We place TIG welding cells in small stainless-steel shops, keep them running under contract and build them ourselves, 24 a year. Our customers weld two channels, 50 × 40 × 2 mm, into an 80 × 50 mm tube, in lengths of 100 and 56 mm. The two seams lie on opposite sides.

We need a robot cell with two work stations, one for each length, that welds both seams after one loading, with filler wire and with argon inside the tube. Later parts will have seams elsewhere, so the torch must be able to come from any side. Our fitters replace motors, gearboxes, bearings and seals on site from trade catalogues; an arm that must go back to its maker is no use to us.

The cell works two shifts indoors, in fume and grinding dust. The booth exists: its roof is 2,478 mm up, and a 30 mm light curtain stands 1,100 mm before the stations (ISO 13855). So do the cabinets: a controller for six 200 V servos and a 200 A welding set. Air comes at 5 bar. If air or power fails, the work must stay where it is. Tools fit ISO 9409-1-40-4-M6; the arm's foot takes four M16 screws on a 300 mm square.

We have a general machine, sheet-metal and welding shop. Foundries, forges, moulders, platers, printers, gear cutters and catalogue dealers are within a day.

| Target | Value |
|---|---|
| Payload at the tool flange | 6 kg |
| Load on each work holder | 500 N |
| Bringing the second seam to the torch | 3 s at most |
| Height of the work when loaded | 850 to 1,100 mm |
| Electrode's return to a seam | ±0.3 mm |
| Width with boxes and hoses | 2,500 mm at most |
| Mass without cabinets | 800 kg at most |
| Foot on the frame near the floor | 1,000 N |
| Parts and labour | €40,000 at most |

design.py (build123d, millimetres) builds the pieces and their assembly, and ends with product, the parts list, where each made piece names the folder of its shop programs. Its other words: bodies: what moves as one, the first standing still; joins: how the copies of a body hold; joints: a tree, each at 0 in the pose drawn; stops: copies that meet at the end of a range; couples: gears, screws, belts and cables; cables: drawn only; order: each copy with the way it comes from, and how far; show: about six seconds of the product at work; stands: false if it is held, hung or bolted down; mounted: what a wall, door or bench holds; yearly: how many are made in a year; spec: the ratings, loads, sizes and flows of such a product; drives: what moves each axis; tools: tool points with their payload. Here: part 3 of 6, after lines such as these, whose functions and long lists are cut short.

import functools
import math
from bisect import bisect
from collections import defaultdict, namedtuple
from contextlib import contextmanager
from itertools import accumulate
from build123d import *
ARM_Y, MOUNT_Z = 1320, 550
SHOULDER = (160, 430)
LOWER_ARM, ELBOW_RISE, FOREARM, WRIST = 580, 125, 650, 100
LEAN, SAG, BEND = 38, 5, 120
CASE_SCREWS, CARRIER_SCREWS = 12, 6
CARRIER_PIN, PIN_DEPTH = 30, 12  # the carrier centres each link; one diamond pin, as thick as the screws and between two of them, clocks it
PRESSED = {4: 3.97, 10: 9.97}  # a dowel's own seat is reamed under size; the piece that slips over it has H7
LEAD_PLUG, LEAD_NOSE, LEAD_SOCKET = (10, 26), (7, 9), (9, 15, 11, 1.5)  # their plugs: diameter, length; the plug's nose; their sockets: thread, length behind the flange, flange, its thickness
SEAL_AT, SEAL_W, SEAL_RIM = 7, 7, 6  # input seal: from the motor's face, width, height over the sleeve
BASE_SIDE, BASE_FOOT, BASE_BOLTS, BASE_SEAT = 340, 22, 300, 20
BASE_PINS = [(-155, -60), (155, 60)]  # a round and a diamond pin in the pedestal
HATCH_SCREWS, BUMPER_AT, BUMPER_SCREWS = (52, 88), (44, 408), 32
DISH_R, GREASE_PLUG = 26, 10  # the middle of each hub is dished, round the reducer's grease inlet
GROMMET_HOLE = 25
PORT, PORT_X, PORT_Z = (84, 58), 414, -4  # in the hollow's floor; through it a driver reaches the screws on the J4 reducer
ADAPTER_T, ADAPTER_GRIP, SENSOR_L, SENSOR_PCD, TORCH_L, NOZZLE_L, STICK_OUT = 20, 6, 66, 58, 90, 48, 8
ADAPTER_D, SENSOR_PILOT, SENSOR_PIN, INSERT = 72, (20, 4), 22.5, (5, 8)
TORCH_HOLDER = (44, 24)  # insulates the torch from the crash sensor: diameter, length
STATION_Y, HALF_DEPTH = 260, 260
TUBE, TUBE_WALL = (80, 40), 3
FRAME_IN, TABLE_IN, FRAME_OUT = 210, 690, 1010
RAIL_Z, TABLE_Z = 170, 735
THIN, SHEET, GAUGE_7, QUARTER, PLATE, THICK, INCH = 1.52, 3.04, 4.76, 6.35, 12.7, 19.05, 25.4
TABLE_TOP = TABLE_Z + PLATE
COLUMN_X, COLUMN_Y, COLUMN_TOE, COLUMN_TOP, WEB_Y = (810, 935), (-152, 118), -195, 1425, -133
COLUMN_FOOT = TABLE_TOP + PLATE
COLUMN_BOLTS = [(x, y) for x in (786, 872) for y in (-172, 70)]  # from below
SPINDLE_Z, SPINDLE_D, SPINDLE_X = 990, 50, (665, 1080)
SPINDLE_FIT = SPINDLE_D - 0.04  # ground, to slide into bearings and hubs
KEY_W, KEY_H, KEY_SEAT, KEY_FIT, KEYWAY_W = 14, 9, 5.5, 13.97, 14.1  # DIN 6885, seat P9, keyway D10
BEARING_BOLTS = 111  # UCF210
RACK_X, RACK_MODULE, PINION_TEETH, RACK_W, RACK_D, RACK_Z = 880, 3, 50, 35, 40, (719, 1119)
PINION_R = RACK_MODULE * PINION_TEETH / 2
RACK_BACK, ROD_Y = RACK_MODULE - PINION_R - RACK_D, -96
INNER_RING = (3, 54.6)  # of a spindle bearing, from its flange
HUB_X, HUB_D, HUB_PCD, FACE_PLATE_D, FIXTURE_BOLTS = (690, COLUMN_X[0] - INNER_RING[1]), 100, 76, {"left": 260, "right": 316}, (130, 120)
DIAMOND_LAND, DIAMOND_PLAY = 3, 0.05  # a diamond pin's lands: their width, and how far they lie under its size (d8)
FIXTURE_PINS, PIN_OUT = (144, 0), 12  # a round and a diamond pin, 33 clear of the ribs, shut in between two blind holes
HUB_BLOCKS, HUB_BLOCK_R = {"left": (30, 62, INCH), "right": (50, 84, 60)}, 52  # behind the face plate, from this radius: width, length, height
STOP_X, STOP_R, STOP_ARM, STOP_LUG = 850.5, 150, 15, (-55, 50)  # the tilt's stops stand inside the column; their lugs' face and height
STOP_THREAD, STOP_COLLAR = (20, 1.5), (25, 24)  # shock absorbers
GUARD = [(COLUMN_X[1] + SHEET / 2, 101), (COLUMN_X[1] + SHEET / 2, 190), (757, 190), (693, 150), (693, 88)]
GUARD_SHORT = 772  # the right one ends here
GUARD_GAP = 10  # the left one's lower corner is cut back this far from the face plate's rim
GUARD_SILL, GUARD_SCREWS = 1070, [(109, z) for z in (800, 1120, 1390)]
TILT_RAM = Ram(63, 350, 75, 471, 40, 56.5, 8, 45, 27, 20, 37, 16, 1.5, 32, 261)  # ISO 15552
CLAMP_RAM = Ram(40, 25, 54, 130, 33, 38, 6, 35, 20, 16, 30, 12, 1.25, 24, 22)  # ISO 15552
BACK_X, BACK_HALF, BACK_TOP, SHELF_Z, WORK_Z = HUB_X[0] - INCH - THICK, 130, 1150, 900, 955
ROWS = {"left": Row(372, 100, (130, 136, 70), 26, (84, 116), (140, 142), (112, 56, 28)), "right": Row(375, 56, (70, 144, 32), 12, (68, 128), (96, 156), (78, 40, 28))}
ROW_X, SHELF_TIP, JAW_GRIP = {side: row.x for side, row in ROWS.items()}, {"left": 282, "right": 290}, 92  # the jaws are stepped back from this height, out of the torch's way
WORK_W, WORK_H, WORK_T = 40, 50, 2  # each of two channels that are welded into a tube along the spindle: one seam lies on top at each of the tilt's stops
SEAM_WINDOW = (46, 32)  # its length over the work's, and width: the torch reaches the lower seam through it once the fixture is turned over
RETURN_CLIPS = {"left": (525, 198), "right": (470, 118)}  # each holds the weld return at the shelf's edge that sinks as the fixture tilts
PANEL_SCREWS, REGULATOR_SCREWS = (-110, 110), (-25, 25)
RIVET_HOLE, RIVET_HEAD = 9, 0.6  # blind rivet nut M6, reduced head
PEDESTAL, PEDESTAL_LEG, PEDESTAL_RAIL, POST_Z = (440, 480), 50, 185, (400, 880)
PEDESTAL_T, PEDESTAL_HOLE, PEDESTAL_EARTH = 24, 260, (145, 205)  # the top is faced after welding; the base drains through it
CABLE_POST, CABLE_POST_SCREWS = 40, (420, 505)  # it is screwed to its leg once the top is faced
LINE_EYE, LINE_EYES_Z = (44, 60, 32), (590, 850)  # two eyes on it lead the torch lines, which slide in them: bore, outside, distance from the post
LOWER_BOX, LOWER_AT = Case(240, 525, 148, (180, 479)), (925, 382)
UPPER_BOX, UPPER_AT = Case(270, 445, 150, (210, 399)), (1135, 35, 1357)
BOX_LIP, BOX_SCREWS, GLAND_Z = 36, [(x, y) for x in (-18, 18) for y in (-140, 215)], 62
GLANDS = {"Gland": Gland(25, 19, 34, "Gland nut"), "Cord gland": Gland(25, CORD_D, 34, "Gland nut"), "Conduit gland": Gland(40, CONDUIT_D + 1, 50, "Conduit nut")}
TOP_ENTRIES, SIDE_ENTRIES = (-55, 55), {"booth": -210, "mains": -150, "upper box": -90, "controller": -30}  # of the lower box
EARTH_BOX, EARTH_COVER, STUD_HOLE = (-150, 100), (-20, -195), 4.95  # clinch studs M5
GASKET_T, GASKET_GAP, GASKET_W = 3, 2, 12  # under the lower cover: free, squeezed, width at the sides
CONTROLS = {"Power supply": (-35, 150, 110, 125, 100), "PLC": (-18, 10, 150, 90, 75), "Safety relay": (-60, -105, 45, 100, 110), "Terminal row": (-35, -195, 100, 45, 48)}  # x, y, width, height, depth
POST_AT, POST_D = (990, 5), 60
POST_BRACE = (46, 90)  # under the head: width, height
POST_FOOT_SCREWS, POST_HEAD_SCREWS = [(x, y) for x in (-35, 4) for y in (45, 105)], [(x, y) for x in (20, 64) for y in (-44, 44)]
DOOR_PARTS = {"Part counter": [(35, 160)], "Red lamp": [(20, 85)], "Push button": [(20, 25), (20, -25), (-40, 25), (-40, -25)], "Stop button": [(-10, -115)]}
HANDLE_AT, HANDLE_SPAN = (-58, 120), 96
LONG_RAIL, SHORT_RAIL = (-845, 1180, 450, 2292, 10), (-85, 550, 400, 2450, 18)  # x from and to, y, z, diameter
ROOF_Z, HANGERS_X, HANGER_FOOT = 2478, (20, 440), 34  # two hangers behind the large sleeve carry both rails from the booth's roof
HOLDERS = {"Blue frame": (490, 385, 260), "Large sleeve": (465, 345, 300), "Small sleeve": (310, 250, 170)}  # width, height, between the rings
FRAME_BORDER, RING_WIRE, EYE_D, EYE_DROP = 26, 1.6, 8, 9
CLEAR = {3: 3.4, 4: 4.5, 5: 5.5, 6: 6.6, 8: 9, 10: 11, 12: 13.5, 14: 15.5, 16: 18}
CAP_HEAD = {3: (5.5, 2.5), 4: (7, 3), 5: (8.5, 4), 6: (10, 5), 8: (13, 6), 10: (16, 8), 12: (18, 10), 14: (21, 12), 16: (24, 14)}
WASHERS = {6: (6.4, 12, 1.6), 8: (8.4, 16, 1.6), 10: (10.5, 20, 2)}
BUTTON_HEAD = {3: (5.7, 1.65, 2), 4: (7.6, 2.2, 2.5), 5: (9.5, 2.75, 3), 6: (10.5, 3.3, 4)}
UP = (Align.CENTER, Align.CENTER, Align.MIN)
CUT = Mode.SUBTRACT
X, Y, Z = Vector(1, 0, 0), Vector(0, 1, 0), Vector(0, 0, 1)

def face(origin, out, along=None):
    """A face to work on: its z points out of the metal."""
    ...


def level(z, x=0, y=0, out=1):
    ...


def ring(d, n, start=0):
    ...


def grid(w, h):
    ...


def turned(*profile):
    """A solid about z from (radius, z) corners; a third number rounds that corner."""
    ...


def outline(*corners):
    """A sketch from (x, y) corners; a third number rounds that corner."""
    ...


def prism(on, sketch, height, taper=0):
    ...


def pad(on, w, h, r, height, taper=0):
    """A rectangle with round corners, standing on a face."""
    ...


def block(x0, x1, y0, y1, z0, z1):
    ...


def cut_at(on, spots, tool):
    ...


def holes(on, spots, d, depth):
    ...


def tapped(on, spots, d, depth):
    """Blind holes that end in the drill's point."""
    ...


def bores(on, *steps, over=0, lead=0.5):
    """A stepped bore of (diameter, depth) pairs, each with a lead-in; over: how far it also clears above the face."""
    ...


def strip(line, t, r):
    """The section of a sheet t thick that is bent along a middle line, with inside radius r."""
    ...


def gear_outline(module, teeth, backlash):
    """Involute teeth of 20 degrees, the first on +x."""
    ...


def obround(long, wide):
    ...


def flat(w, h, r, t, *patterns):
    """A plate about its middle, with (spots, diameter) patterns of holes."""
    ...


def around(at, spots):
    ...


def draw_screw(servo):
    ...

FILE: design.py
def make_bumper():
    with BuildPart() as bumper:
        add(flat(56, 24, 4, 14, (grid(BUMPER_SCREWS, 0), CLEAR[4])))
        holes(level(14), grid(BUMPER_SCREWS, 0), 8.5, 10)
    return bumper.part


def make_grommet():
    """Drawn as moulded: 0.6 over its hole."""
    r = GROMMET_HOLE / 2
    return turned((r - 3, 3), (r + 3, 3, 2), (r + 3, 0), (r + 0.3, 0), (r + 0.3, -5), (r - 0.7, -6), (r - 3, -6))


def make_port_plug():
    """Drawn as moulded: 2 over the cast hole."""
    grown = lambda by: obround(PORT[0] + 2 * by, PORT[1] + 2 * by)
    with BuildPart() as plug:
        add(prism(level(0), grown(3), 3))
        add(prism(level(0), grown(1), -8))
        chamfer(plug.edges().group_by(Axis.Z)[0], 1.5)
        add(prism(level(0), grown(-3), -8), mode=CUT)
    return plug.part


def panel_unit(thread, behind, head_d, head_h, round_off):
    """Goes through a panel from the front; its ring nut holds it."""
    return turned((0, -behind), (thread / 2, -behind), (thread / 2, 0), (head_d / 2, 0), (head_d / 2, 0.4 * head_h), (0.42 * head_d, 0.4 * head_h), (0.42 * head_d, head_h, round_off), (0, head_h))


def make_lead_socket():
    thread, behind, flange, thick = LEAD_SOCKET
    bore, deep = LEAD_NOSE[0] / 2 + 0.05, thick - LEAD_NOSE[1] - 0.5
    return turned((0, -behind), (thread / 2, -behind), (thread / 2, 0), (flange / 2, 0), (flange / 2, thick), (bore + 0.4, thick), (bore, thick - 0.4), (bore, deep), (0, deep))


def make_lead_plug():
    """It comes on the motor's lead, and passes the J4 bush beside the three other leads."""
    (d, long), (nose, deep) = LEAD_PLUG, LEAD_NOSE
    return turned((0, -deep), (nose / 2 - 0.4, -deep), (nose / 2, 0.4 - deep), (nose / 2, 0), (d / 2, 0), (d / 2, long - 8), (d / 2 - 1.5, long), (0, long))


def make_battery_pack():
    with BuildPart() as pack:
        add(flat(80, 18, 3, 2, (grid(72, 0), CLEAR[3])))
        add(pad(level(2), 56, 18, 3, 30))
    return pack.part


# ======== Frames: hollow sections along z, 40 in x and 80 in y unless they say otherwise
def hollow(length, w=TUBE[1], h=TUBE[0], start=0, end=0, screws=()):
    """start, end: 1 or -1 mitres that end; screws: (y, z) of the holes for rivet nuts in the +x wall."""
    with BuildPart() as tube:
        with BuildSketch(Plane.XY.offset(-w / 2 * abs(start))):
            RectangleRounded(w, h, 2 * TUBE_WALL)
            RectangleRounded(w - 2 * TUBE_WALL, h - 2 * TUBE_WALL, TUBE_WALL, mode=CUT)
        extrude(amount=length + w / 2 * (abs(start) + abs(end)))
        if start:
            split(bisect_by=Plane((0, 0, 0), z_dir=(-start, 0, 1)))
        if end:
            split(bisect_by=Plane((0, 0, length), z_dir=(end, 0, -1)))
        if screws:
            holes(face((w / 2, 0, 0), X), screws, RIVET_HOLE, TUBE_WALL)
    return tube.part


SIDE_Y, CROSS_L = HALF_DEPTH - TUBE[1] / 2, 2 * (HALF_DEPTH - TUBE[1])
LEG_X, POST_X, END_X = FRAME_OUT - TUBE[0] / 2, TABLE_IN + TUBE[0] / 2, FRAME_IN + TUBE[1] / 2
TOP_RAIL_Z = TABLE_Z - TUBE[0] / 2


def make_long_leg():
    return hollow(TABLE_Z - PLATE, screws=around((0, LOWER_AT[1] - PLATE), BOX_SCREWS))


def make_short_leg():
    return hollow(RAIL_Z - TUBE[0] / 2 - PLATE)


def make_table_post():
    return hollow(TABLE_Z - RAIL_Z - TUBE[0] / 2)


def make_low_rail():
    return hollow(FRAME_OUT - TUBE[0] - END_X, start=1)


def make_end_rail():
    return hollow(2 * SIDE_Y, start=1, end=-1)


def make_top_rail():
    return hollow(FRAME_OUT - TABLE_IN - 2 * TUBE[0])


def make_cross_rail():
    return hollow(CROSS_L, screws=[(0, CROSS_L / 2 + y) for y in PANEL_SCREWS + REGULATOR_SCREWS])


def make_foot_plate():
    return flat(110, 96, 6, PLATE, ([(0, -28)], 14.5))


RACK_SLOT = (RACK_X, RACK_BACK + RACK_D / 2, 48, 54)
POST_SPOTS = [(POST_AT[0] + x, POST_AT[1] + y - STATION_Y) for x, y in POST_FOOT_SCREWS]

def slotted(x0, x1, y0, y1, *patterns):
    with BuildPart() as plate:
        add(pad(level(0, (x0 + x1) / 2, (y0 + y1) / 2), x1 - x0, y1 - y0, 6, PLATE))
        add(pad(level(0, *RACK_SLOT[:2]), *RACK_SLOT[2:], 7, PLATE), mode=CUT)  # the rack dips through
        for spots, d in patterns:
            holes(level(PLATE), spots, d, PLATE)
    return plate.part


def make_table_plate():
    return slotted(TABLE_IN + 5, FRAME_OUT - 2, 5 - HALF_DEPTH, HALF_DEPTH - 5, (COLUMN_BOLTS, CLEAR[10]), (POST_SPOTS, 8))


def make_column_foot():
    return slotted(768, COLUMN_X[1], COLUMN_TOE - 3, COLUMN_Y[1] + 10, (COLUMN_BOLTS, 10))


# ======== Column. A cheek's x is the station's y, and its y is the height
CHEEK_TOP, COLUMN_MID = COLUMN_TOP - THICK, sum(COLUMN_X) / 2


def make_column_cheek():
    y0, y1 = COLUMN_Y
    with BuildPart() as cheek:
        add(prism(level(0), outline((COLUMN_TOE + 8, COLUMN_FOOT), (y1, COLUMN_FOOT), (y1, CHEEK_TOP), (y0, CHEEK_TOP), (y0, SPINDLE_Z, 30), (COLUMN_TOE + 8, COLUMN_FOOT + 25, 10)), THICK))
        holes(level(THICK, 0, SPINDLE_Z), [(0, 0)], SPINDLE_D + 18, THICK)
        holes(level(THICK, 0, SPINDLE_Z), grid(BEARING_BOLTS, BEARING_BOLTS), 14, THICK)
        holes(level(THICK), GUARD_SCREWS, 6, THICK)
    return cheek.part


SLIPPER, SLIPPER_SCREWS = (55, 90, RACK_BACK - WEB_Y + 8), grid(0, 56)


def make_column_web():
    """x is the station's, y the height."""
    with BuildPart() as web:
        add(block(COLUMN_X[0] + THICK, COLUMN_X[1] - THICK, COLUMN_FOOT, CHEEK_TOP, 0, PLATE))
        holes(level(PLATE, COLUMN_MID - 16, 1285), [(0, 0)], 18, PLATE)
        holes(level(PLATE, COLUMN_MID - 32, 1080), [(0, 0)], 9, PLATE)
        holes(level(PLATE, RACK_X, SPINDLE_Z), SLIPPER_SCREWS, CLEAR[8], PLATE)
    return web.part


def make_column_head():
    with BuildPart() as head:
        add(block(*COLUMN_X, *COLUMN_Y, 0, THICK))
        holes(level(THICK, RACK_X, ROD_Y), [(0, 0)], TILT_RAM.collar + 1.5, THICK)  # the cylinder shifts to line up with the rack
        holes(level(THICK, RACK_X, ROD_Y), grid(TILT_RAM.bolts, TILT_RAM.bolts), CLEAR[8], THICK)
    return head.part


def make_rack_slipper():
    w, h, t = SLIPPER
    with BuildPart() as slipper:
        Box(w, h, t, align=UP)
        add(block(-RACK_W / 2 - 0.1, RACK_W / 2 + 0.1, -h, h, t - 8.05, t), mode=CUT)
        holes(level(0, out=-1), SLIPPER_SCREWS, 8, t)
    return slipper.part


RACK_PITCH, RACK_GAPS, RACK_BACKLASH = math.pi * RACK_MODULE, range(-28, 4), 0.1


def make_rack():
    """Along z from its lower end; the pitch line lies on y = 0 and the teeth point to -y."""
    m, slope, length = RACK_MODULE, math.tan(math.radians(20)), RACK_Z[1] - RACK_Z[0]
    half = RACK_PITCH / 4 + RACK_BACKLASH / 2
    with BuildPart() as rack:
        add(block(-RACK_W / 2, RACK_W / 2, -m, RACK_D - m, 0, length))
        with BuildSketch(Plane.YZ):
            with Locations(*[(0, SPINDLE_Z - RACK_Z[0] + k * RACK_PITCH) for k in RACK_GAPS]):
                Polygon((-m, -half - m * slope), (1.25 * m, -half + 1.25 * m * slope), (1.25 * m, half - 1.25 * m * slope), (-m, half + m * slope), align=None)
        extrude(amount=RACK_W, both=True, mode=CUT)
        tapped(level(length), [(0, -ROD_Y - PINION_R)], TILT_RAM.thread, 36)
    return rack.part


KEYWAY_TO = SPINDLE_D / 2 + 3.8
PINION_W, PINION_BOSS = 32, (85, 29, 18)  # the boss's diameter, and its length inward and outward
STOP_BOSS, STOP_BOLTS = 66, ring(108, 4, 45)


def keyed_bore(low, high):
    """The spindle's bore, with a lead-in at each end and its keyway on +x."""
    r = SPINDLE_D / 2
    add(turned((0, low), (r + 1, low), (r, low + 1), (r, high - 1), (r + 1, high), (0, high)), mode=CUT)
    add(block(0, KEYWAY_TO, -KEYWAY_W / 2, KEYWAY_W / 2, low, high), mode=CUT)


def make_tilt_pinion():
    d, inward, outward = PINION_BOSS
    with BuildPart() as pinion:
        extrude(gear_outline(RACK_MODULE, PINION_TEETH, RACK_BACKLASH), PINION_W)
        add(turned((0, -outward), (d / 2, -outward), (d / 2, PINION_W + inward - 1), (d / 2 - 1, PINION_W + inward), (0, PINION_W + inward)))
        keyed_bore(-outward, PINION_W + inward)
        holes(face((d / 2, 0, -outward / 2), X), [(0, 0)], 8, d / 2 - KEYWAY_TO + 1)
        tapped(level(PINION_W), STOP_BOLTS, 8, 24)
    return pinion.part


PINION_X = RACK_X + PINION_W / 2
KEYS = {"hub": (sum(HUB_X) / 2, 50), "pinion": (PINION_X - 20, 70)}  # middle, length
SLEEVE_D, SLEEVE_L, SPINDLE_LEAD = 66, COLUMN_X[1] + INNER_RING[0] - PINION_X - PINION_BOSS[2], 2
SHIM, SHIMS = (50.1, 62, 1.9), 2  # DIN 988. The sleeves leave 4 to the inner bearing; rings of 0.1 to 2, picked as the welded column comes out (3 under to 3 over), bring that to 0.2 to 0.5 of play


def make_spindle_sleeve():
    """One at each side of the pinion; between them they hold the key, and so the spindle if the bearings' set screws let go."""
    r = SPINDLE_D / 2 + 0.1
    return turned((r + 1, 0), (SLEEVE_D / 2, 0), (SLEEVE_D / 2, SLEEVE_L), (r + 1, SLEEVE_L), (r, SLEEVE_L - 1), (r, 1))


def make_spindle():
    """Along z; z is the station's x."""
    with BuildPart() as spindle:
        with Locations((0, 0, SPINDLE_X[0])):
            Cylinder(SPINDLE_FIT / 2, SPINDLE_X[1] - SPINDLE_X[0], align=UP)
        chamfer(spindle.edges().filter_by(GeomType.CIRCLE), SPINDLE_LEAD)
        with BuildSketch(Plane.YZ.offset(SPINDLE_D / 2 - KEY_SEAT)):
            for z, long in KEYS.values():
                with Locations((0, z)):
                    SlotCenterToCenter(long - KEY_W, KEY_FIT, rotation=90)
        extrude(amount=KEY_H, mode=CUT)
    return spindle.part


def make_hub():
    long = HUB_X[1] - HUB_X[0]
    with BuildPart() as hub:
        add(turned((0, 0), (HUB_D / 2 - 1, 0), (HUB_D / 2, 1), (HUB_D / 2, long - 3), (HUB_D / 2 - 3, long), (0, long)))
        keyed_bore(0, long)
        tapped(level(0, out=-1), ring(HUB_PCD, 6, 30), 10, 24)
        holes(face((HUB_D / 2, 0, long / 2 + 8), X), [(0, 0)], 8, HUB_D / 2 - KEYWAY_TO + 1)
    return hub.part


def make_face_plate(side):
    with BuildPart() as disc:
        Cylinder(FACE_PLATE_D[side] / 2, INCH, align=UP)
        holes(level(INCH), [(0, 0)], SPINDLE_D + 0.6, INCH)
        holes(level(INCH), ring(HUB_PCD, 6, 30), CLEAR[10], INCH)
        holes(level(INCH), grid(*FIXTURE_BOLTS), 12, INCH)
        tapped(level(0, out=-1), grid(*FIXTURE_PINS), PRESSED[10], 30 - PIN_OUT)
    return disc.part


def make_hub_block(side):
    wide, long, high = HUB_BLOCKS[side]
    return flat(wide, long, 2, high) if high == INCH else block(-wide / 2, wide / 2, -long / 2, long / 2, 0, high)


def make_stop_arm():
    """Screwed to the pinion's side; it swings between the column's cheeks, behind the guard."""
    long = STOP_R + STOP_ARM
    with BuildPart() as arm:
        with BuildSketch():
            Circle(STOP_BOSS)
            with Locations((0, -long / 2)):
                RectangleRounded(2 * STOP_ARM, long, 2)
        extrude(amount=THICK)
        holes(level(THICK), [(0, 0)], PINION_BOSS[0] + 0.5, THICK)
        holes(level(THICK), STOP_BOLTS, CLEAR[8], THICK)
    return arm.part


def make_stop_lug():
    """Spans the cheeks and carries a shock absorber; x is the station's."""
    with BuildPart() as lug:
        add(block(COLUMN_X[0] + THICK, COLUMN_X[1] - THICK, -STOP_LUG[1] / 2, STOP_LUG[1] / 2, 0, PLATE))
        holes(level(PLATE), [(STOP_X, 0)], STOP_THREAD[0], PLATE)
    return lug.part


BRACKET_T, BRACKET = 9.53, (100, 200, 80)


def make_stop_bracket():
    """A channel under the spindle's free end, open downward; z = 0 is its top."""
    long, wide, high = BRACKET
    y, z = (wide - BRACKET_T) / 2, -BRACKET_T / 2
    with BuildPart() as bracket:
        add(prism(face((0, 0, 0), X), strip([(-y, -high), (-y, z), (y, z), (y, -high)], BRACKET_T, 12), long))
    return bracket.part


GUARD_FOOT, GUARD_TOP = TABLE_TOP + 2, COLUMN_TOP - THIN


def make_rack_guard(side):
    with BuildPart() as guard:
        add(prism(level(GUARD_FOOT), strip(GUARD if side == "left" else [*GUARD[:2], (GUARD_SHORT, GUARD[1][1])], SHEET, SHEET), GUARD_TOP - GUARD_FOOT))
        add(block(600, GUARD[2][0] + 8, 0, 200, 0, GUARD_SILL), mode=CUT)
        if side == "left":
            holes(face((HUB_X[0], 0, SPINDLE_Z), -X), [(0, 0)], FACE_PLATE_D[side] + 2 * GUARD_GAP, GUARD_GAP)
        holes(face((COLUMN_X[1] + SHEET, 0, 0), X), GUARD_SCREWS, CLEAR[6], SHEET)
    return guard.part


def make_guard_lid(side):
    out, y = SHEET / 2, COLUMN_Y[1] + 1
    (x0, _), (_, y1), (x2, _), (x3, y3), (_, y4) = GUARD
    tip = [(x2, y1 + out), (x3 - out, y3 + out / 2), (x3 - out, y4), (COLUMN_X[0] - 1, y4), (COLUMN_X[0] - 1, y)] if side == "left" else [(GUARD_SHORT, y1 + out), (GUARD_SHORT, y, 6)]
    return prism(level(0), outline((x0 + out, y), (x0 + out, y1 + out, 6), *tip), THIN)


def make_guard_strip():
    """Shuts the gap between the guard and the inner cheek; x is the station's y, y the height."""
    return block(COLUMN_Y[1] + 1, GUARD[1][1] - SHEET / 2, COLUMN_FOOT + 2, GUARD_TOP, 0, SHEET)


VALVE_PLATE, VALVE_AT, VALVE_SCREWS = (140, 200), (10, -20), grid(0, 110)


def make_valve_plate():
    with BuildPart() as plate:
        Box(*VALVE_PLATE, QUARTER, align=UP)
        holes(level(QUARTER), around(VALVE_AT, VALVE_SCREWS), 5, QUARTER)
    return plate.part


PANEL, PANEL_VALVE = (300, 440), (0, -230)
PANEL_UNITS = {"Dump valve": (105, -90, 56, 70, 72), "Purge valve": (-105, -340, 26, 36, 48)}  # x, y, width, height, depth


def panel_valve_screws(name):
    return grid(0, PANEL_UNITS[name][3] + 16)


def make_valve_panel():  # y = 0 is the line of its screws
    with BuildPart() as panel:
        add(pad(level(0, 0, 25 - PANEL[1] / 2), *PANEL, 6, GAUGE_7))
        holes(level(GAUGE_7), [(x, 0) for x in PANEL_SCREWS], CLEAR[6], GAUGE_7)
        holes(level(GAUGE_7), around(PANEL_VALVE, VALVE_SCREWS), 5, GAUGE_7)
        for name, place in PANEL_UNITS.items():
            holes(level(GAUGE_7), around(place, panel_valve_screws(name)), 5, GAUGE_7)
    return panel.part


# ======== Fixtures
def make_back_plate():
    """x is the station's y, y the height over the spindle."""
    low = SHELF_Z - PLATE - SPINDLE_Z - 10
    with BuildPart() as plate:
        add(pad(level(0, 0, (low + BACK_TOP - SPINDLE_Z) / 2), 2 * BACK_HALF + 16, BACK_TOP - SPINDLE_Z - low, 6, THICK))
        holes(level(THICK), [(0, 0)], HUB_D, THICK)
        holes(level(THICK), grid(*FIXTURE_BOLTS), CLEAR[12], THICK)
        tapped(level(THICK), grid(*FIXTURE_PINS), 10, PIN_OUT + 0.1)  # reamed H7 after welding
    return plate.part


LOCATOR, LOCATOR_LEDGE, LOCATOR_SCREWS = (2 * WORK_W - 3, WORK_Z + WORK_H / 2 - SHELF_Z, 22), 6, grid(54, 0)
LOCATOR_X = {side: row.work / 2 + 0.2 - LOCATOR_LEDGE for side, row in ROWS.items()}  # from the row to its inner face
SHELF_SCREWS = {side: grid(2 * x + LOCATOR[2], 2 * LOCATOR_SCREWS[1][0]) for side, x in LOCATOR_X.items()}


def shelf(side, half):
    wide = [(BACK_X - 95, half, 8), (BACK_X - 95, BACK_HALF, 8)] if half > BACK_HALF else []
    edge = [(SHELF_TIP[side], half, 6), *wide, (BACK_X, BACK_HALF)]
    with BuildPart() as plate:
        add(prism(level(0), outline(*[(x, -y, *r) for x, y, *r in edge], *edge[::-1]), PLATE))
        add(pad(level(0, ROW_X[side]), ROWS[side].work + SEAM_WINDOW[0], SEAM_WINDOW[1], 10, PLATE), mode=CUT)
        holes(level(PLATE, ROW_X[side]), SHELF_SCREWS[side], CLEAR[8], PLATE)
        holes(level(PLATE, *RETURN_CLIPS[side]), [(-CLIP.screw, 0)], 5, PLATE)
    return plate.part


def make_left_shelf():
    return shelf("left", 210)


def make_right_shelf():
    return shelf("right", BACK_HALF)


GUSSET_SCREWS = {-1: (98, 24), 1: (34, 165)}  # in the front one and the rear one


def make_gusset():
    """x from the back plate, y from the shelf."""
    with BuildPart() as gusset:
        add(prism(level(0), outline((0, 0), (150, 0), (150, 20), (125, 62, 20), (45, 205, 6), (0, 205)), PLATE))
        holes(level(PLATE), GUSSET_SCREWS.values(), 8, PLATE)
    return gusset.part


RIB, RIB_SCREWS = (66, 240), [(46, 30), (46, 94)]


def make_front_rib():
    with BuildPart() as rib:
        add(prism(level(0), outline((0, 0), (RIB[0], 0), (*RIB, 4), (0, RIB[1])), PLATE))
        holes(level(PLATE), RIB_SCREWS, 5, PLATE)
    return rib.part


RIB_PAD, RIB_PAD_AT = (26, 48), (RIB[0] + 4, RIB[1] - 72)


def make_rear_rib():
    w, h = RIB
    with BuildPart() as rib:
        add(prism(level(0), outline((0, 0), (w + 18, 0), (w + 18, h - 45), (w + 32, h - 45, 4), (w + 32, h, 6), (0, h)), PLATE))
        holes(level(PLATE), around(RIB_PAD_AT, grid(0, 28)), 5, PLATE)
    return rib.part


def make_rib_pad():
    return flat(*RIB_PAD, 2, QUARTER, (grid(0, 28), CLEAR[5]))


SENSOR_SCREWS, JAW_LOW = grid(56, 0), SHELF_Z - WORK_Z + 1


def upright(side, end):
    """Carries a clamp cylinder, and the rear one the sensor; its origin lies on the rod's axis."""
    (wide, high), low = getattr(ROWS[side], end), SHELF_Z - WORK_Z
    with BuildPart() as plate:
        add(prism(level(0), outline((-wide / 2, low), (wide / 2, low), (wide / 2, low + high, 4), (-wide / 2, low + high, 4)), PLATE))
        holes(level(PLATE), [(0, 0)], CLAMP_RAM.collar + 0.4, PLATE)
        holes(level(PLATE), grid(CLAMP_RAM.bolts, CLAMP_RAM.bolts), CLEAR[6], PLATE)
        if end == "rear":
            tapped(face((0, low + high, PLATE / 2), Y), SENSOR_SCREWS, 5, 16)
    return plate.part


def jaw_top(side):
    """The weld return is screwed on here."""
    row = ROWS[side]
    return Vector(0, JAW_LOW + row.jaw[1], (row.jaw[2] - row.step) / 2)


def make_jaw(side):
    """Runs just over the shelf, which keeps it from turning; its origin lies on the rod's axis."""
    (wide, high, deep), step = ROWS[side].jaw, ROWS[side].step
    with BuildPart() as jaw:
        add(pad(level(0, 0, JAW_LOW + high / 2), wide, high, 6, deep))
        add(block(-wide, wide, JAW_LOW + JAW_GRIP, high, deep - step, deep), mode=CUT)
        (tapped if deep > 2 * CLAMP_RAM.thread_l else holes)(level(0, out=-1), [(0, 0)], CLAMP_RAM.thread, CLAMP_RAM.thread_l + 8)
        tapped(face(jaw_top(side), Y), [(0, 0)], 8, 20)
    return jaw.part


def make_locator():
    """A copper chill, to which the pool doesn't fuse; nickel sheds the fume. One shuts each end of the work and carries it on a ledge; at both seams it is cut back to the tube's bore, and the torch passes between its legs.
    Argon goes in by the outer one's hole and bleeds from the inner one's. y from the shelf."""
    w, high, t = LOCATOR
    with BuildPart() as dam:
        add(block(-w / 2, w / 2, 0, high, 0, t))
        add(block(-w, w, high - WORK_H, high, 0, LOCATOR_LEDGE), mode=CUT)
        add([block(-SEAM_WINDOW[1] / 2, SEAM_WINDOW[1] / 2, *ys, 0, t) for ys in ((0, high - WORK_H + WORK_T), (high - WORK_T, high))], mode=CUT)
        holes(level(t), [(0, WORK_Z - SHELF_Z)], 6, t)
        tapped(face((0, 0, t / 2), -Y), LOCATOR_SCREWS, 8, 18)
    return dam.part


def make_work_tube(side):
    """One half of it; x from the seams."""
    x, y = WORK_W - WORK_T / 2, (WORK_H - WORK_T) / 2
    return prism(level(-ROWS[side].work / 2), strip([(0, -y), (x, -y), (x, y), (0, y)], WORK_T, WORK_T), ROWS[side].work)


def make_purge_fitting():
    with BuildPart() as fitting:
        add(nut(0, 12, 4))
        add(turned((0, -5), (3, -5), (3, 0), (5.9, 0), (5.9, 20.5), (0, 20.5)))
        bores(level(20.5), (6.1, 14), (3, 25.5), lead=0)
    return fitting.part


# ======== Pedestal
PEDESTAL_TOP = MOUNT_Z - PEDESTAL_T


def make_pedestal_leg():
    return hollow(PEDESTAL_TOP - PLATE, PEDESTAL_LEG, PEDESTAL_LEG)


def make_pedestal_post_leg():
    return hollow(PEDESTAL_TOP - PLATE, PEDESTAL_LEG, PEDESTAL_LEG, screws=[(0, z - PLATE) for z in CABLE_POST_SCREWS])


def make_pedestal_front_rail():
    return hollow(PEDESTAL[0] - 2 * PEDESTAL_LEG)


def make_pedestal_side_rail():
    return hollow(PEDESTAL[1] - 2 * PEDESTAL_LEG)


def make_pedestal_foot():
    return flat(150, 140, 6, PLATE, ([(48, 0)], 18))


def make_pedestal_top():
    return flat(PEDESTAL[0] - 12, PEDESTAL[1] - 12, 8, PEDESTAL_T, (grid(BASE_BOLTS, BASE_BOLTS), 16), ([(0, 0)], PEDESTAL_HOLE), (BASE_PINS, PRESSED[10]), ([PEDESTAL_EARTH], 5))


def make_cable_post():
    with BuildPart() as post:
        add(hollow(POST_Z[1] - POST_Z[0], CABLE_POST, CABLE_POST))
        for k, d in ((1, CLEAR[6]), (-1, 13)):  # the screws and their key go in through the outer wall
            holes(face((k * CABLE_POST / 2, 0, -POST_Z[0]), X * k, Y * k), [(0, z) for z in CABLE_POST_SCREWS], d, TUBE_WALL)
    return post.part


def make_line_eye():
    """Its flat, on y = 0, is welded to the post."""
    bore, outside, reach = LINE_EYE
    with BuildPart() as eye:
        with BuildSketch():
            with Locations((0, -reach)):
                Circle(outside / 2)
            Rectangle(CABLE_POST - 4 * TUBE_WALL, reach, align=(Align.CENTER, Align.MAX))
        extrude(amount=QUARTER)
        holes(level(QUARTER), [(0, -reach)], bore, QUARTER)
    return eye.part


def make_post_cap():
    """Drawn as moulded: its ribs are 0.3 over the tube's bore."""
    with BuildPart() as cap:
        add(pad(level(0), CABLE_POST, CABLE_POST, 2 * TUBE_WALL, 5))
        add(pad(level(-12), *[CABLE_POST - 2 * TUBE_WALL + 0.3] * 2, TUBE_WALL, 12))
    return cap.part


# ======== Electrical boxes: the back lies on z = 0, y is up
def tray(w, h, depth, lip=0):
    """With a lip at top and bottom it is a box; without, a door whose skirt is open below."""
    x, y, z, corner = (w - THIN) / 2, (h - THIN) / 2, THIN / 2, 2 * THIN + 0.5
    line = [(lip - y, depth - z), (-y, depth - z), (-y, z), (y, z), (y, depth - z), (y - lip, depth - z)] if lip else [(corner - h / 2, z), (y, z), (y, depth)]
    with BuildPart() as case:
        add(prism(face((0, h / 2 - corner, 0), -Y), strip([(-x, depth), (-x, z), (x, z), (x, depth)], THIN, THIN), h - 2 * corner))
        add(prism(face((corner - w / 2, 0, 0), X), strip(line, THIN, THIN), w - 2 * corner))
        for k in (-1, 1) * bool(lip):  # the walls meet corner to corner and are welded shut; the beads are left off
            add(block(k * x - z, k * x + z, THIN - y, y - THIN, corner, depth - corner))
            add(block(THIN - x, x - THIN, k * y - z, k * y + z, corner, depth - corner))
    return case.part


LOWER_SCREWS, BOX_STUD = around((LEG_X - LOWER_AT[0], 0), BOX_SCREWS), face((-LOWER_BOX.w / 2, *EARTH_BOX), -X)
LOWER_GLANDS = [(face((x, LOWER_BOX.h / 2, GLAND_Z), Y), piece) for x, piece in zip(TOP_ENTRIES, ("Gland", "Conduit gland"))]
LOWER_GLANDS += [(face((LOWER_BOX.w / 2, y, GLAND_Z), X), "Gland" if name == "upper box" else "Cord gland") for name, y in SIDE_ENTRIES.items()]


def make_lower_box():
    with BuildPart() as box:
        add(tray(*LOWER_BOX[:3], BOX_LIP))
        holes(level(LOWER_BOX.depth), grid(*LOWER_BOX.screws), 6.4, THIN)
        holes(level(THIN), LOWER_SCREWS, CLEAR[6], THIN)
        holes(BOX_STUD, [(0, 0)], STUD_HOLE, THIN)
        for on, piece in LOWER_GLANDS:
            holes(on, [(0, 0)], GLANDS[piece].thread + 0.5, THIN)
    return box.part


def make_lower_cover():
    return flat(*LOWER_BOX[:2], 3, THIN, (grid(*LOWER_BOX.screws), CLEAR[5]), ([EARTH_COVER], STUD_HOLE))


def make_cover_gasket():
    with BuildPart() as gasket:
        add(flat(*LOWER_BOX[:2], 3, GASKET_T, (grid(*LOWER_BOX.screws), CLEAR[6])))
        add(pad(level(0), LOWER_BOX.w - 2 * GASKET_W, LOWER_BOX.h - 2 * BOX_LIP, 6, GASKET_T), mode=CUT)
    return gasket.part


def control_screws(name):
    x, y, w, *_ = CONTROLS[name]
    return around((x, y), grid(w + 12, 0))


def make_mounting_plate():
    return flat(LOWER_BOX.w - 24, LOWER_BOX.h - 78, 4, GAUGE_7, (LOWER_SCREWS, CLEAR[6]), ([p for name in CONTROLS for p in control_screws(name)], 4))


# The upper box's z points to the cell's middle, and its x toward the viewer.
UPPER_FLOOR = face((UPPER_AT[1] - POST_AT[1], -UPPER_BOX.h / 2, UPPER_AT[0] - POST_AT[0]), -Y, -Z)
UPPER_GLAND = face((-70, -UPPER_BOX.h / 2, 32), -Y)
DOOR = (UPPER_BOX.w + 2 * THIN + 3, UPPER_BOX.h + 2 * THIN + 3, 30)


def make_upper_box():
    with BuildPart() as box:
        add(tray(*UPPER_BOX[:3], BOX_LIP))
        holes(level(UPPER_BOX.depth), grid(*UPPER_BOX.screws), 6.4, THIN)
        holes(UPPER_FLOOR, POST_HEAD_SCREWS, CLEAR[6], THIN)
        holes(UPPER_GLAND, [(0, 0)], GLANDS["Gland"].thread + 0.5, THIN)
    return box.part


HANDLE_SCREWS = around(HANDLE_AT, grid(0, HANDLE_SPAN))


def make_upper_door():
    """Its face lies on z = 0, and its skirt runs back over the box; seen from behind, x is turned round."""
    with BuildPart() as door:
        add(tray(*DOOR))
        for spots, d in ((grid(*UPPER_BOX.screws), CLEAR[5]), (HANDLE_SCREWS, CLEAR[5]), ([p for spots in DOOR_PARTS.values() for p in spots], 22.5)):
            holes(level(THIN), [(-x, y) for x, y in spots], d, THIN)
    return door.part


POST_FOOT_Z, POST_HEAD_Z = TABLE_TOP + PLATE, UPPER_AT[2] - UPPER_BOX.h / 2 - QUARTER


def make_box_post():
    with BuildPart() as post:
        with BuildSketch():
            Circle(POST_D / 2)
            Circle(POST_D / 2 - 3, mode=CUT)
        extrude(amount=POST_HEAD_Z - POST_FOOT_Z)
    return post.part


def post_plate(x, y, w, h, t, spots, d):
    with BuildPart() as plate:
        add(pad(level(0, x, y), w, h, 8, t))
        holes(level(t), spots, d, t)
    return plate.part


def make_post_foot():
    return post_plate(-5, 41, 86, 158, PLATE, POST_FOOT_SCREWS, CLEAR[8])


def make_post_head():
    return post_plate(20, 0, 116, 110, QUARTER, POST_HEAD_SCREWS, 6)


def make_post_brace():
    """x from the post, y from the head."""
    w, h = POST_BRACE
    return prism(level(0), outline((0, 0), (0, -h), (w, -0.7 * h, 45), (w, 0)), QUARTER)


# ======== Instruction sheets; a holder's origin lies between its eyes
def rail(sizes):
    with BuildPart() as bar:
        Cylinder(sizes[4] / 2, sizes[1] - sizes[0], align=UP)
    return bar.part


def make_long_rail():
    return rail(LONG_RAIL)


def make_short_rail():
    return rail(SHORT_RAIL)


def make_rail_hanger():
    """Its foot takes two M8 roof bolts, and the rails are welded into its leg. y is the cell's, z = 0 the roof."""
    (y0, z0), (y1, z1) = ((y, z - ROOF_Z) for _, _, y, z, _ in (SHORT_RAIL, LONG_RAIL))
    with BuildPart() as hanger:
        add(prism(face((0, y1 + 20, 0), -Y), strip([(HANGER_FOOT, -SHEET / 2), (SHEET / 2, -SHEET / 2), (SHEET / 2, z1 - 12)], SHEET, SHEET), y1 - y0 + 40))
        add(prism(face((0, 0, 0), X), outline((y0 - 30, z0 - 16), (y1 - 20, z0 - 16, 6), (y1 - 20, z1 - 20), (y0 - 30, z1 - 20)), SHEET), mode=CUT)
        for *_, y, z, d in (SHORT_RAIL, LONG_RAIL):
            holes(face((SHEET, y, z - ROOF_Z), X), [(0, 0)], d + 0.3, SHEET)
        holes(level(0), [(HANGER_FOOT - 12, y) for y in (y0, y1)], CLEAR[8], SHEET)
    return hanger.part


def holder(name, t):
    w, h, span = HOLDERS[name]
    with BuildPart() as sheet:
        add(pad(level(0, 0, EYE_DROP - h / 2), w, h, 4, t))
        holes(level(t), grid(span, 0), EYE_D, t)
    return sheet.part


def make_blue_frame():
    return holder("Blue frame", 3)


def make_frame_sheet():
    w, h, _ = HOLDERS["Blue frame"]
    return flat(w - 2 * FRAME_BORDER, h - 2 * FRAME_BORDER, 1, 0.5)


def make_large_sleeve():
    return holder("Large sleeve", 2)


def make_small_sleeve():
    return holder("Small sleeve", 2)


def ring_r(sizes):
    return sizes[4] / 2 + 8


def hanging_ring(sizes):
    with BuildPart() as loop:
        Torus(ring_r(sizes), RING_WIRE / 2)
    return loop.part


# ======== Bought units of the cell
def ram_body(c):
    """The front face lies on z = 0 and the ports face +y."""
    with BuildPart() as barrel:
        for z in (-c.cap, -c.length):
            add(pad(level(z), c.side, c.side, c.side / 10, c.cap))
        with BuildSketch(Plane.XY.offset(-c.cap)):
            RectangleRounded(c.side - 3, c.side - 3, c.side / 8)
            with PolarLocations(c.side / 2 - 1.5, 4):
                with GridLocations(1, c.side / 3, 1, 2):
                    Rectangle(5, 5, mode=CUT)  # sensor slots
        extrude(amount=2 * c.cap - c.length)
        Cylinder(c.collar / 2, c.collar_h, align=UP)
        add(turned((0, 0), (c.collar / 2, 0), (c.collar / 2, 4, 1), (0, 4)).moved(level(-c.length, out=-1)))  # rear spigot
        holes(level(-c.cap), [(0, 0)], c.bore, c.length - 2 * c.cap)
        holes(level(c.collar_h), [(0, 0)], c.rod + 0.1, c.collar_h + c.cap)
        for on in (level(0), level(-c.length, out=-1)):
            holes(on, grid(c.bolts, c.bolts), c.screw, 16)
        for z in (-c.cap / 2, c.cap / 2 - c.length):  # throttle fittings
            add(turned((0, 0), (8, 0), (8, 8), (6, 8), (6, 16), (0, 16)).moved(face((0, c.side / 2, z), Y)))
    return barrel.part


def ram_rod(c):
    """Drawn in."""
    back, r = c.cap - c.length, c.rod / 2
    front = -c.cap - c.stroke
    return turned((0, back), (c.bore / 2 - 0.05, back), (c.bore / 2 - 0.05, front), (r, front), (r, c.shoulder), (c.thread / 2, c.shoulder), (c.thread / 2, c.shoulder + c.thread_l - 1), (c.thread / 2 - 1, c.shoulder + c.thread_l), (0, c.shoulder + c.thread_l))


def make_bearing_housing():
    with BuildPart() as housing:
        add(flat(143, 143, 16, 18, (grid(BEARING_BOLTS, BEARING_BOLTS), 16)))
        add(turned((0, 18), (55.5, 18), (51.5, 40), (0, 40)))
        cut_at(level(0), [(0, 0)], turned((0, 0), (40, 0), (40, 10), (31.3, 10), (31.3, 34), (40, 34), (40, 40), (0, 40)))
    return housing.part


INSERT_SCREW = face((31.25, 0, 47), X)


def make_bearing_insert():
    with BuildPart() as insert:
        low, high = INNER_RING
        add(turned((SPINDLE_D / 2, low + 1), (SPINDLE_D / 2 + 1, low), (31.25, low), (31.25, high - 0.6), (30.6, high), (SPINDLE_D / 2, high)))
        holes(INSERT_SCREW, [(0, 0)], 8, 10)
    return insert.part


def key(long):
    with BuildPart() as bar:
        with BuildSketch():
            SlotOverall(long, KEY_W)
        extrude(amount=KEY_H)
    return bar.part


def make_valve_block():
    with BuildPart() as valves:
        add(flat(70, 124, 4, 5, (VALVE_SCREWS, CLEAR[5])))
        add(pad(level(5), 66, 96, 3, 20))
        for y in (-32, 0, 32):
            add(pad(level(25, 0, y), 62, 26, 3, 28))
            add(pad(level(27, 44, y), 28, 22, 3, 30))
    return valves.part


def panel_valve(name):
    *_, w, h, deep = PANEL_UNITS[name]
    with BuildPart() as valve:
        add(flat(w, h + 30, 3, 5, (panel_valve_screws(name), CLEAR[5])))
        add(pad(level(0), w, h, 3, 0.55 * deep))
        add(pad(level(0.55 * deep), w - 4, h - 10, 4, 0.45 * deep))  # coils
    return valve.part


AIR_BODY, AIR_BOWLS, AIR_THREAD = (-230, 56, 50, -42, 66), (-16, 40), (10, 1)  # the body: its height under the screws, width, height, z from and to; z of the bowls; thread of gauges and elbows
AIR_GAUGES = [face((k * AIR_BODY[1] / 2, AIR_BODY[0], AIR_BOWLS[1]), X * k) for k in (-1, 1)]
AIR_KNOB = face((0, AIR_BODY[0] + AIR_BODY[2] / 2, -22), Y)


def make_filter_regulator():
    """Filter regulator and fine filter in a row, on a long bracket; each bowl has a guard and a drain."""
    y, wide, high, z0, z1 = AIR_BODY
    with BuildPart() as unit:
        add(pad(level(0, 0, (y + 40) / 2 - 2), 80, -y - 4, 5, 3))
        holes(level(3), [(x, 0) for x in REGULATOR_SCREWS], CLEAR[6], 3)
        add(pad(level(z0, 0, y), wide, high, 8, z1 - z0))
        for z, long in zip(AIR_BOWLS, (112, 128)):
            add(turned((0, 0), (26, 0), (26, 14), (25, 16), (24, long, 18), (5, long), (5, long + 10), (0, long + 10)).moved(face((0, y - high / 2, z), -Y)))
        add(turned((0, 0), (15, 0), (15, 12), (19, 14), (18, 46, 4), (0, 46)).moved(AIR_KNOB))
        holes(AIR_KNOB * Pos(0, 0, 46), ring(42, 8), 9, 28)
        for on in AIR_GAUGES:
            holes(on, [(0, 0)], AIR_THREAD[0], 9)
    return unit.part


def make_pressure_gauge():
    return turned((0, -7), (5, -7), (5, 0), (8, 0), (8, 5), (18, 7, 2), (18, 19), (16.5, 19), (16.5, 18), (0, 18))


ELBOW_PORT_AT = (20, 0, 14)


def make_air_elbow():
    """The tube goes in along its x."""
    reach, _, high = ELBOW_PORT_AT
    with BuildPart() as elbow:
        add(nut(0, 14, 5))
        add(turned((0, -7), (5, -7), (5, 0), (6, 0), (6, high + 8, 3), (0, high + 8)))
        add(turned((0, 0), (5.5, 0), (5.5, 6), (7.5, 8), (7.5, reach - 3), (6, reach - 3), (6, reach), (0, reach)).moved(face((0, 0, high), X)))
    return elbow.part


REGULATOR_AXIS, REGULATOR_TOP = 32, 116
REGULATOR_PORTS = {"in": face((0, REGULATOR_TOP, REGULATOR_AXIS), Y, -X), "out": face((25, 62, REGULATOR_AXIS), X, -Y), "gauge": face((0, -14, REGULATOR_AXIS + 19), Z)}


def make_clamp_regulator():
    """A check valve over the regulator, whose bonnet and ribbed knob point down. It has no bowl, and works any way up."""
    axis = face((0, 0, REGULATOR_AXIS), Y)
    with BuildPart() as unit:
        add(pad(level(0, 0, 65), 30, 90, 4, 14))
        add(pad(axis * Pos(0, 0, 4), 50, 44, 10, REGULATOR_TOP - 4))
        chamfer(unit.edges().group_by(Axis.Y)[-1], 4)
        add(pad(axis * Pos(0, 0, -32), 42, 38, 8, 36))
        add(turned((0, -122), (6, -122), (6, -114), (21, -114, 4), (22, -74), (19, -72), (19, -68), (23, -66), (23, -32), (0, -32)).moved(axis))
        holes(axis * Pos(0, 0, -76), ring(48, 10), 8, 40)
        holes(level(60), [(0, y) for _, y in RIB_SCREWS], 11, 56)
        holes(level(4), [(0, y) for _, y in RIB_SCREWS], CLEAR[5], 4)
        for on in REGULATOR_PORTS.values():
            holes(on, [(0, 0)], AIR_THREAD[0], 9)
    return unit.part


def make_part_sensor(side):
    long, wide, high = ROWS[side].sensor
    with BuildPart() as sensor:
        add(pad(level(0), long, wide, 8, high))
        fillet(sensor.edges().group_by(Axis.Z)[-1], 5)
        holes(level(high), SENSOR_SCREWS, 10, high - 10)
        holes(level(10), SENSOR_SCREWS, CLEAR[5], 10)
    return sensor.part


def control(name):
    _, _, w, h, deep = CONTROLS[name]
    with BuildPart() as unit:
        add(flat(w + 24, 20, 3, 3.5, (grid(w + 12, 0), CLEAR[4])))
        add(pad(level(0), w, h, 2, deep - 14))
        add(pad(level(deep - 14), w, h - 30, 2, 14))
    return unit.part

def make_part_counter():
    with BuildPart() as counter:
        add(panel_unit(22, 40, 30, 6, 1))
        add(pad(level(0), 90, 56, 4, 14, 3))
        add(pad(level(14), 72, 36, 2, -1.5), mode=CUT)  # window
    return counter.part


def make_handle():
    with BuildPart() as handle:
        add(prism(face((-6, 0, 0), X), strip([(-HANDLE_SPAN / 2, 0), (-HANDLE_SPAN / 2, 34), (HANDLE_SPAN / 2, 34), (HANDLE_SPAN / 2, 0)], 12, 6), 12))
        holes(level(0, out=-1), grid(0, HANDLE_SPAN), 5, 12)
    return handle.part


def gland(name):
    """Drawn tightened."""
    thread, bore, across, _ = GLANDS[name]
    with BuildPart() as body:
        add(turned((bore / 2, -10), (thread / 2, -10), (thread / 2, 0), (across / 2 - 2, 0), (across / 2 - 2, 24, 4), (bore / 2, 24)))
        add(nut(thread - 1, across, 6))
    return body.part


# ======== Standard parts
def socket(z, across, depth):
    with BuildSketch() as hexagon:
        RegularPolygon(across / 2, 6, major_radius=False)
    add(prism(level(z), hexagon.sketch, -depth), mode=CUT)


def shank(d, long):
    c = min(0.12 * d, 0.6)
    return (0, -long), (d / 2 - c, -long), (d / 2, c - long), (d / 2, 0)


def cap_screw(d, long):
    head, across = CAP_HEAD[d]
    with BuildPart() as screw:
        add(turned(*shank(d, long), (head / 2, 0), (head / 2, 0.9 * d), (head / 2 - 0.1 * d, d), (0, d)))
        socket(d, across, 0.55 * d)
    return screw.part


def button_screw(d, long):
    head, high, across = BUTTON_HEAD[d]
    with BuildPart() as screw:
        add(turned(*shank(d, long), (head / 2, 0), (head / 2, 0.15 * high), (0.4 * head, 0.6 * high), (0.22 * head, high), (0, high)))
        socket(high, across, 0.6 * high)
    return screw.part


def set_screw(d, long):
    with BuildPart() as screw:
        add(turned(*shank(d, long), (0, 0)))
        socket(0, d / 2, 0.4 * long)
    return screw.part


def nut(d, across, high):
    with BuildPart() as hexagon:
        with BuildSketch():
            RegularPolygon(across / 2, 6, major_radius=False)
            if d:
                Circle(d / 2, mode=CUT)
        extrude(amount=high)
    return hexagon.part


def make_stop_bolt():
    """A shock absorber that bottoms on the sleeve which guides its plunger: 117 N m at 150 give 780 N, and 10 J over the stroke. The plunger is drawn pushed in."""
    d, long = STOP_COLLAR
    return turned(*shank(STOP_THREAD[0], 69), (d / 2, 0), (d / 2, long - 1), (d / 2 - 1, long), (0, long))


def make_clinch_nut():
    return turned((2.5, -0.9), (3.2, -0.9), (3.2, 0), (4.35, 0), (4.35, 2), (2.5, 2))


def make_insert():
    return turned((2, -INSERT[1]), (INSERT[0] / 2, -INSERT[1]), (INSERT[0] / 2, 0), (2, 0))


def make_board_spacer():
    return nut(3, 5.5, 10)


def make_rivet_nut():
    """As set in the tube's wall."""
    r, back = RIVET_HOLE / 2, -TUBE_WALL
    return turned((3.6, RIVET_HEAD), (4.95, RIVET_HEAD), (4.95, 0), (r, 0), (r, back), (6.1, back), (6.1, back - 1.4), (4.45, back - 1.4), (4.45, -11.2), (3, -11.2), (3, -4.7), (3.6, -4.7))


def make_earth_stud():
    return turned((0, 0), (2.5, 0), (2.5, 9.4), (1.9, 10), (0, 10))


Lug = namedtuple("Lug", "hole palm thick end tube barrel")
RETURN_LUG, EARTH_LUG = Lug(8.4, 16, 2.4, 31, 10.6, 15), Lug(5.3, 8.5, 1.7, 15.75, 4.8, 7)


def cable_lug(g):
    """The wire leaves along +x."""
    with BuildPart() as lug:
        with BuildSketch():
            Circle(g.palm / 2)
            Rectangle(g.end - g.barrel + 2, g.tube, align=(Align.MIN, Align.CENTER))
            Circle(g.hole / 2, mode=CUT)
        extrude(amount=g.thick)
        add(pad(face((g.end - g.barrel, 0, g.tube / 2), X), g.tube, g.tube, 0.45 * g.tube, g.barrel))
    return lug.part


Clip = namedtuple("Clip", "d band t liner wide screw end")
CLIP = Clip(14, 12, 0.8, 1.5, 14.4, 14, 20)  # P-clip: the cable runs along y
CLIP_AXIS, CLIP_LEGS = CLIP.d / 2 + CLIP.liner + CLIP.t, 2 * CLIP.t + 0.2


def make_clip_band():
    r, bend, upper = CLIP_AXIS - CLIP.t / 2, CLIP.liner + CLIP.t / 2, CLIP_LEGS - CLIP.t / 2
    fall = math.asin((CLIP_AXIS - upper - bend) / (r + bend))
    x, fall = (r + bend) * math.cos(fall), math.degrees(fall)
    with BuildPart() as band:
        with BuildLine(Plane.XZ):
            Line((CLIP.end, CLIP.t / 2), (0, CLIP.t / 2))
            CenterArc((0, CLIP_AXIS), r, -90, -270 - fall)
            CenterArc((x, upper + bend), bend, 180 - fall, 90 + fall)
            Line((x, upper), (CLIP.end, upper))
        with BuildSketch(Plane(face((CLIP.end, 0, CLIP.t / 2), -X))):
            Rectangle(CLIP.band, CLIP.t)
        sweep()
        holes(level(CLIP_LEGS), [(CLIP.screw, 0)], 5.3, CLIP_LEGS)
    return band.part


def make_clip_liner():
    """Its lips round the band's edges are left off."""
    with BuildPart() as liner:
        with BuildSketch(Plane.YZ):
            with Locations((0, CLIP.t + CLIP.liner / 2)):
                Rectangle(CLIP.wide, CLIP.liner)
        revolve(axis=Axis((0, 0, CLIP_AXIS), Y), revolution_arc=290)
    return liner.part


def dowel(d, long):
    r = d / 2
    return turned((0, 0), (r - 0.4, 0), (r, 1.2), (r, long - 1.2), (r - 0.4, long), (0, long))


def diamond_pin(d, long):
    """Its head keeps two lands on y, so it takes up an error of pitch along x."""
    land, shank = DIAMOND_LAND / 2, long / 2 - 1
    with BuildPart() as pin:
        add(dowel(d, long))
        add(turned(((d - DIAMOND_PLAY) / 2, shank), (d, shank), (d, long), ((d - DIAMOND_PLAY) / 2, long)), mode=CUT)
        for k in (-1, 1):
            add(prism(level(shank), outline(*[(k * x, k * y) for x, y in ((land, -d / 2), (d, -d / 2), (d, d / 2), (land, d / 2), (0.4 * d, 0))]), long), mode=CUT)
    return pin.part


def washer(bore, d, t):
    return turned((bore / 2, 0), (d / 2, 0), (d / 2, t), (bore / 2, t))


def bearing_ring(inner, outer):
    return turned((inner / 2, 0), (outer / 2, 0), (outer / 2, 5), (inner / 2, 5))


# ======== Where each copy stands, what it moves with, and the order in which it goes in
PLACES, BODIES, JOINS, STEPS, FASTENERS = defaultdict(list), defaultdict(list, ground=[]), [], [[]], {}
JOINTS, DRIVES, COUPLES, STOPS, MOUNTED, EARTHS, DOWELS, PORTS = [], [], [], [], [], {}, {}, {}


def xyz(v):
    return [round(c, 4) + 0.0 for c in v]


def spot(frame, *p):
    return xyz((frame * Pos(*p)).position)


def way(frame, v=Z):
    return xyz((frame * Pos(v)).position - frame.position)


def copy(piece, link, place):
    PLACES[piece].append(place)
    BODIES[link].append(name := f"{piece}-{len(PLACES[piece])}")
    return name


def step(names, source, travel=60, **words):
    STEPS[-1].append({"put": names, **({"from": xyz(source), "travel": travel} if source else {}), **words})
    return names


def steer(names, *moves):
    return step(names, None, path=[xyz(move) for move in moves])


def put(piece, link, place, source=None, travel=60, weld=(), **joins):
    """One copy in a step of its own; it comes along its own z unless a way is given."""
    name, = step([copy(piece, link, place)], source or way(place), travel)
    JOINS.extend([name, other, "weld"] for other in weld)
    JOINS.extend([name, other, kind] for kind, other in joins.items())
    return name


def screws(d, long, link, on, spots, kind="Screw", then=None, out=0):
    """then: the way on out of a closed room, once they are drawn (and further by out)."""
    piece = f"{kind} M{d}x{long}"
    FASTENERS[piece] = {"Screw": "ISO4762", "Button screw": "ISO7380", "Set screw": "ISO4026"}[kind] + f" M{d}x{long}"
    names = [copy(piece, link, on * Pos(x, y)) for x, y in spots]
    return steer(names, Vector(way(on)) * (long + 2 + out), then) if then else step(names, way(on), long + 2)


def on_washers(d, long, link, on, spots):
    step([copy(f"Washer M{d}", link, on * Pos(x, y)) for x, y in spots], way(on), 15)
    screws(d, long, link, lifted(on, WASHERS[d][2]), spots)


def dowels(d, long, link, on, spots, deep, into):
    """Pressed so deep into a face."""
    DOWELS[piece := f"Dowel {d}x{long}"] = d, long
    JOINS.extend([name, into, "press"] for name in step([copy(piece, link, on * Pos(x, y, -deep)) for x, y in spots], way(on), deep + 2))


def earth(name, sheet, outside, t=THIN):
    """A stud pressed in from one side, with its lug and nut on bare metal."""
    on = back(outside)
    put("Earth stud", "ground", on, way(outside), 15, press=sheet)
    put("Earth lug", "ground", on := lifted(on, t), travel=12)
    put("Earth nut", "ground", lifted(on, EARTH_LUG.thick), travel=10)
    EARTHS[name] = on


def earth_screw(name, link, on):
    """A lug on a machined face that is left bare."""
    put("Earth lug", link, on, travel=12)
    screws(5, 10, link, lifted(on, EARTH_LUG.thick), [(0, 0)])
    EARTHS[name] = on


def grease_plug(link, on, clear=10):
    screws(GREASE_PLUG, 10, link, on, [(0, 0)], "Set screw", then=way(on, Z * clear), out=50)


def rivet_nuts(on, spots, tube):
    """Gives the face of their heads."""
    JOINS.extend([name, tube, "crimp"] for name in step([copy("Rivet nut", "ground", on * Pos(x, y)) for x, y in spots], way(on), 20))
    return lifted(on, RIVET_HEAD)


def buttons(d, long, link, on, spots, **words):
    return screws(d, long, link, on, spots, "Button screw", **words)


def grub(d, long, link, frame, z, tip, **words):
    """A set screw on the frame's +x, its point at radius tip."""
    return screws(d, long, link, frame * face((tip + long, 0, z), X), [(0, 0)], "Set screw", **words)


@contextmanager
def aside(name, source, travel, *then):
    """What is put inside is built on the bench, and then goes in as one."""
    STEPS.append([])
    yield
    steps = STEPS.pop()
    STEPS[-1].append({"group": name, "steps": steps})
    if then:
        steer([f"@{name}"], Vector(source) * travel, *then)
    else:
        step([f"@{name}"], source, travel)


def hinge(name, on, moves, frame, limits=None):
    JOINTS.append({"name": name, "type": "hinge", "on": on, "moves": moves, "at": spot(frame, 0, 0, 0), "axis": way(frame), **({"range": limits} if limits else {})})


def lifted(frame, z):
    return frame * Pos(0, 0, z)


def back(frame, z=0):
    """The same face seen from behind."""
    return frame * level(z, out=-1)


def servo(joint, size, link, frame, source, travel=80):
    parts = [copy(f"Servo {size} {part}", f"{joint} rotor" if part == "rotor" else link, frame) for part in ("stator", "rotor", "brake", "encoder")]
    hinge(f"{joint} rotor", link, f"{joint} rotor", frame)
    return step(parts, source, travel)


def drive(joint, motor, rated, peak, speed, **words):
    DRIVES.append({"joint": joint, "by": motor[:2], "rated": rated, "peak": peak, "speed": speed, "brake": True, **words})


def cycloid(joint, g, case_link, carrier_link, seat, long, turn=0):
    with aside(f"{joint} reducer", way(seat), 90):
        parts = step([copy(f"{joint} reducer case", case_link, seat), copy(f"{joint} reducer carrier", carrier_link, seat * Rot(0, 0, turn))], way(seat))
        put(f"Diamond pin {g.out_screw}x24", carrier_link, seat * Rot(0, 0, turn + CARRIER_PIN) * Pos(g.out_pcd / 2, 0, g.out - PIN_DEPTH), travel=PIN_DEPTH + 2, press=parts[1])
    screws(g.screw, long, case_link, lifted(seat, g.thick), ring(g.pcd, CASE_SCREWS))
    return parts


def main_motor(joint, g, s, link, casting, on, reducer, long):
    """on: the machined face, z pointing out. The input gear is keyed to the shaft and drawn on by a screw."""
    frame = back(on)
    put(f"Input seal {g.sleeve}", link, lifted(frame, SEAL_AT), way(on), 180, press=casting)
    with aside(f"{joint} motor", way(on), 260):
        motor = servo(joint, s.frame, link, frame, way(on))
        gear = put(f"{joint} input gear", f"{joint} rotor", frame)
        screws(draw_screw(s), 5 * round((g.gear - s.shaft_l + 13) / 5), f"{joint} rotor", lifted(frame, g.gear), [(0, 0)])
    screws(s.screw, long, link, lifted(on, s.flange), ring(s.pcd, 4, 45))
    COUPLES.append({"follows": f"{joint} rotor", "drive": joint, "ratio": -g.ratio, "between": [gear, reducer], "unit": True})
    return motor


def wave(joint, g, link, out_link, seat, out_turn, in_turn):
    parts = [copy(f"{joint} reducer housing", link, seat), copy(f"{joint} reducer output", out_link, seat * Rot(0, 0, out_turn)), copy(f"{joint} reducer input", f"{joint} input", seat * Rot(0, 0, in_turn))]
    hinge(f"{joint} input", link, f"{joint} input", seat)
    COUPLES.append({"follows": f"{joint} input", "drive": joint, "ratio": -g.ratio, "between": [parts[2], parts[1]], "unit": True})
    return step(parts, way(seat), 70)


def panel_mount(piece, nut_name, on, wall, spots, *then):
    for x, y in spots:
        put(piece, "ground", on * Pos(x, y))
        steer([copy(nut_name, "ground", back(on * Pos(x, y), -wall))], way(on, Z * -65), *then)


FLOOR = Pos(0, ARM_Y, 0)
BASE = Pos(0, ARM_Y, MOUNT_Z)
TURRET = BASE * face((0, 0, 0), -X, -Y)
LOWER = TURRET * Pos(*SHOULDER) * Rot(0, 0, 90 + LEAN)
ELBOW = LOWER * Pos(LOWER_ARM, 0) * Rot(0, 0, -90 - SAG)
FORE = ELBOW * Pos(0, ELBOW_RISE)
HAND = FORE * Pos(FOREARM, 0) * Rot(0, 0, BEND)
TOOL = HAND * face((WRIST, 0, 0), X)
TORCH_SEAT = ADAPTER_T + SENSOR_L + TORCH_HOLDER[1]
TORCH = lifted(TOOL, TORCH_SEAT)
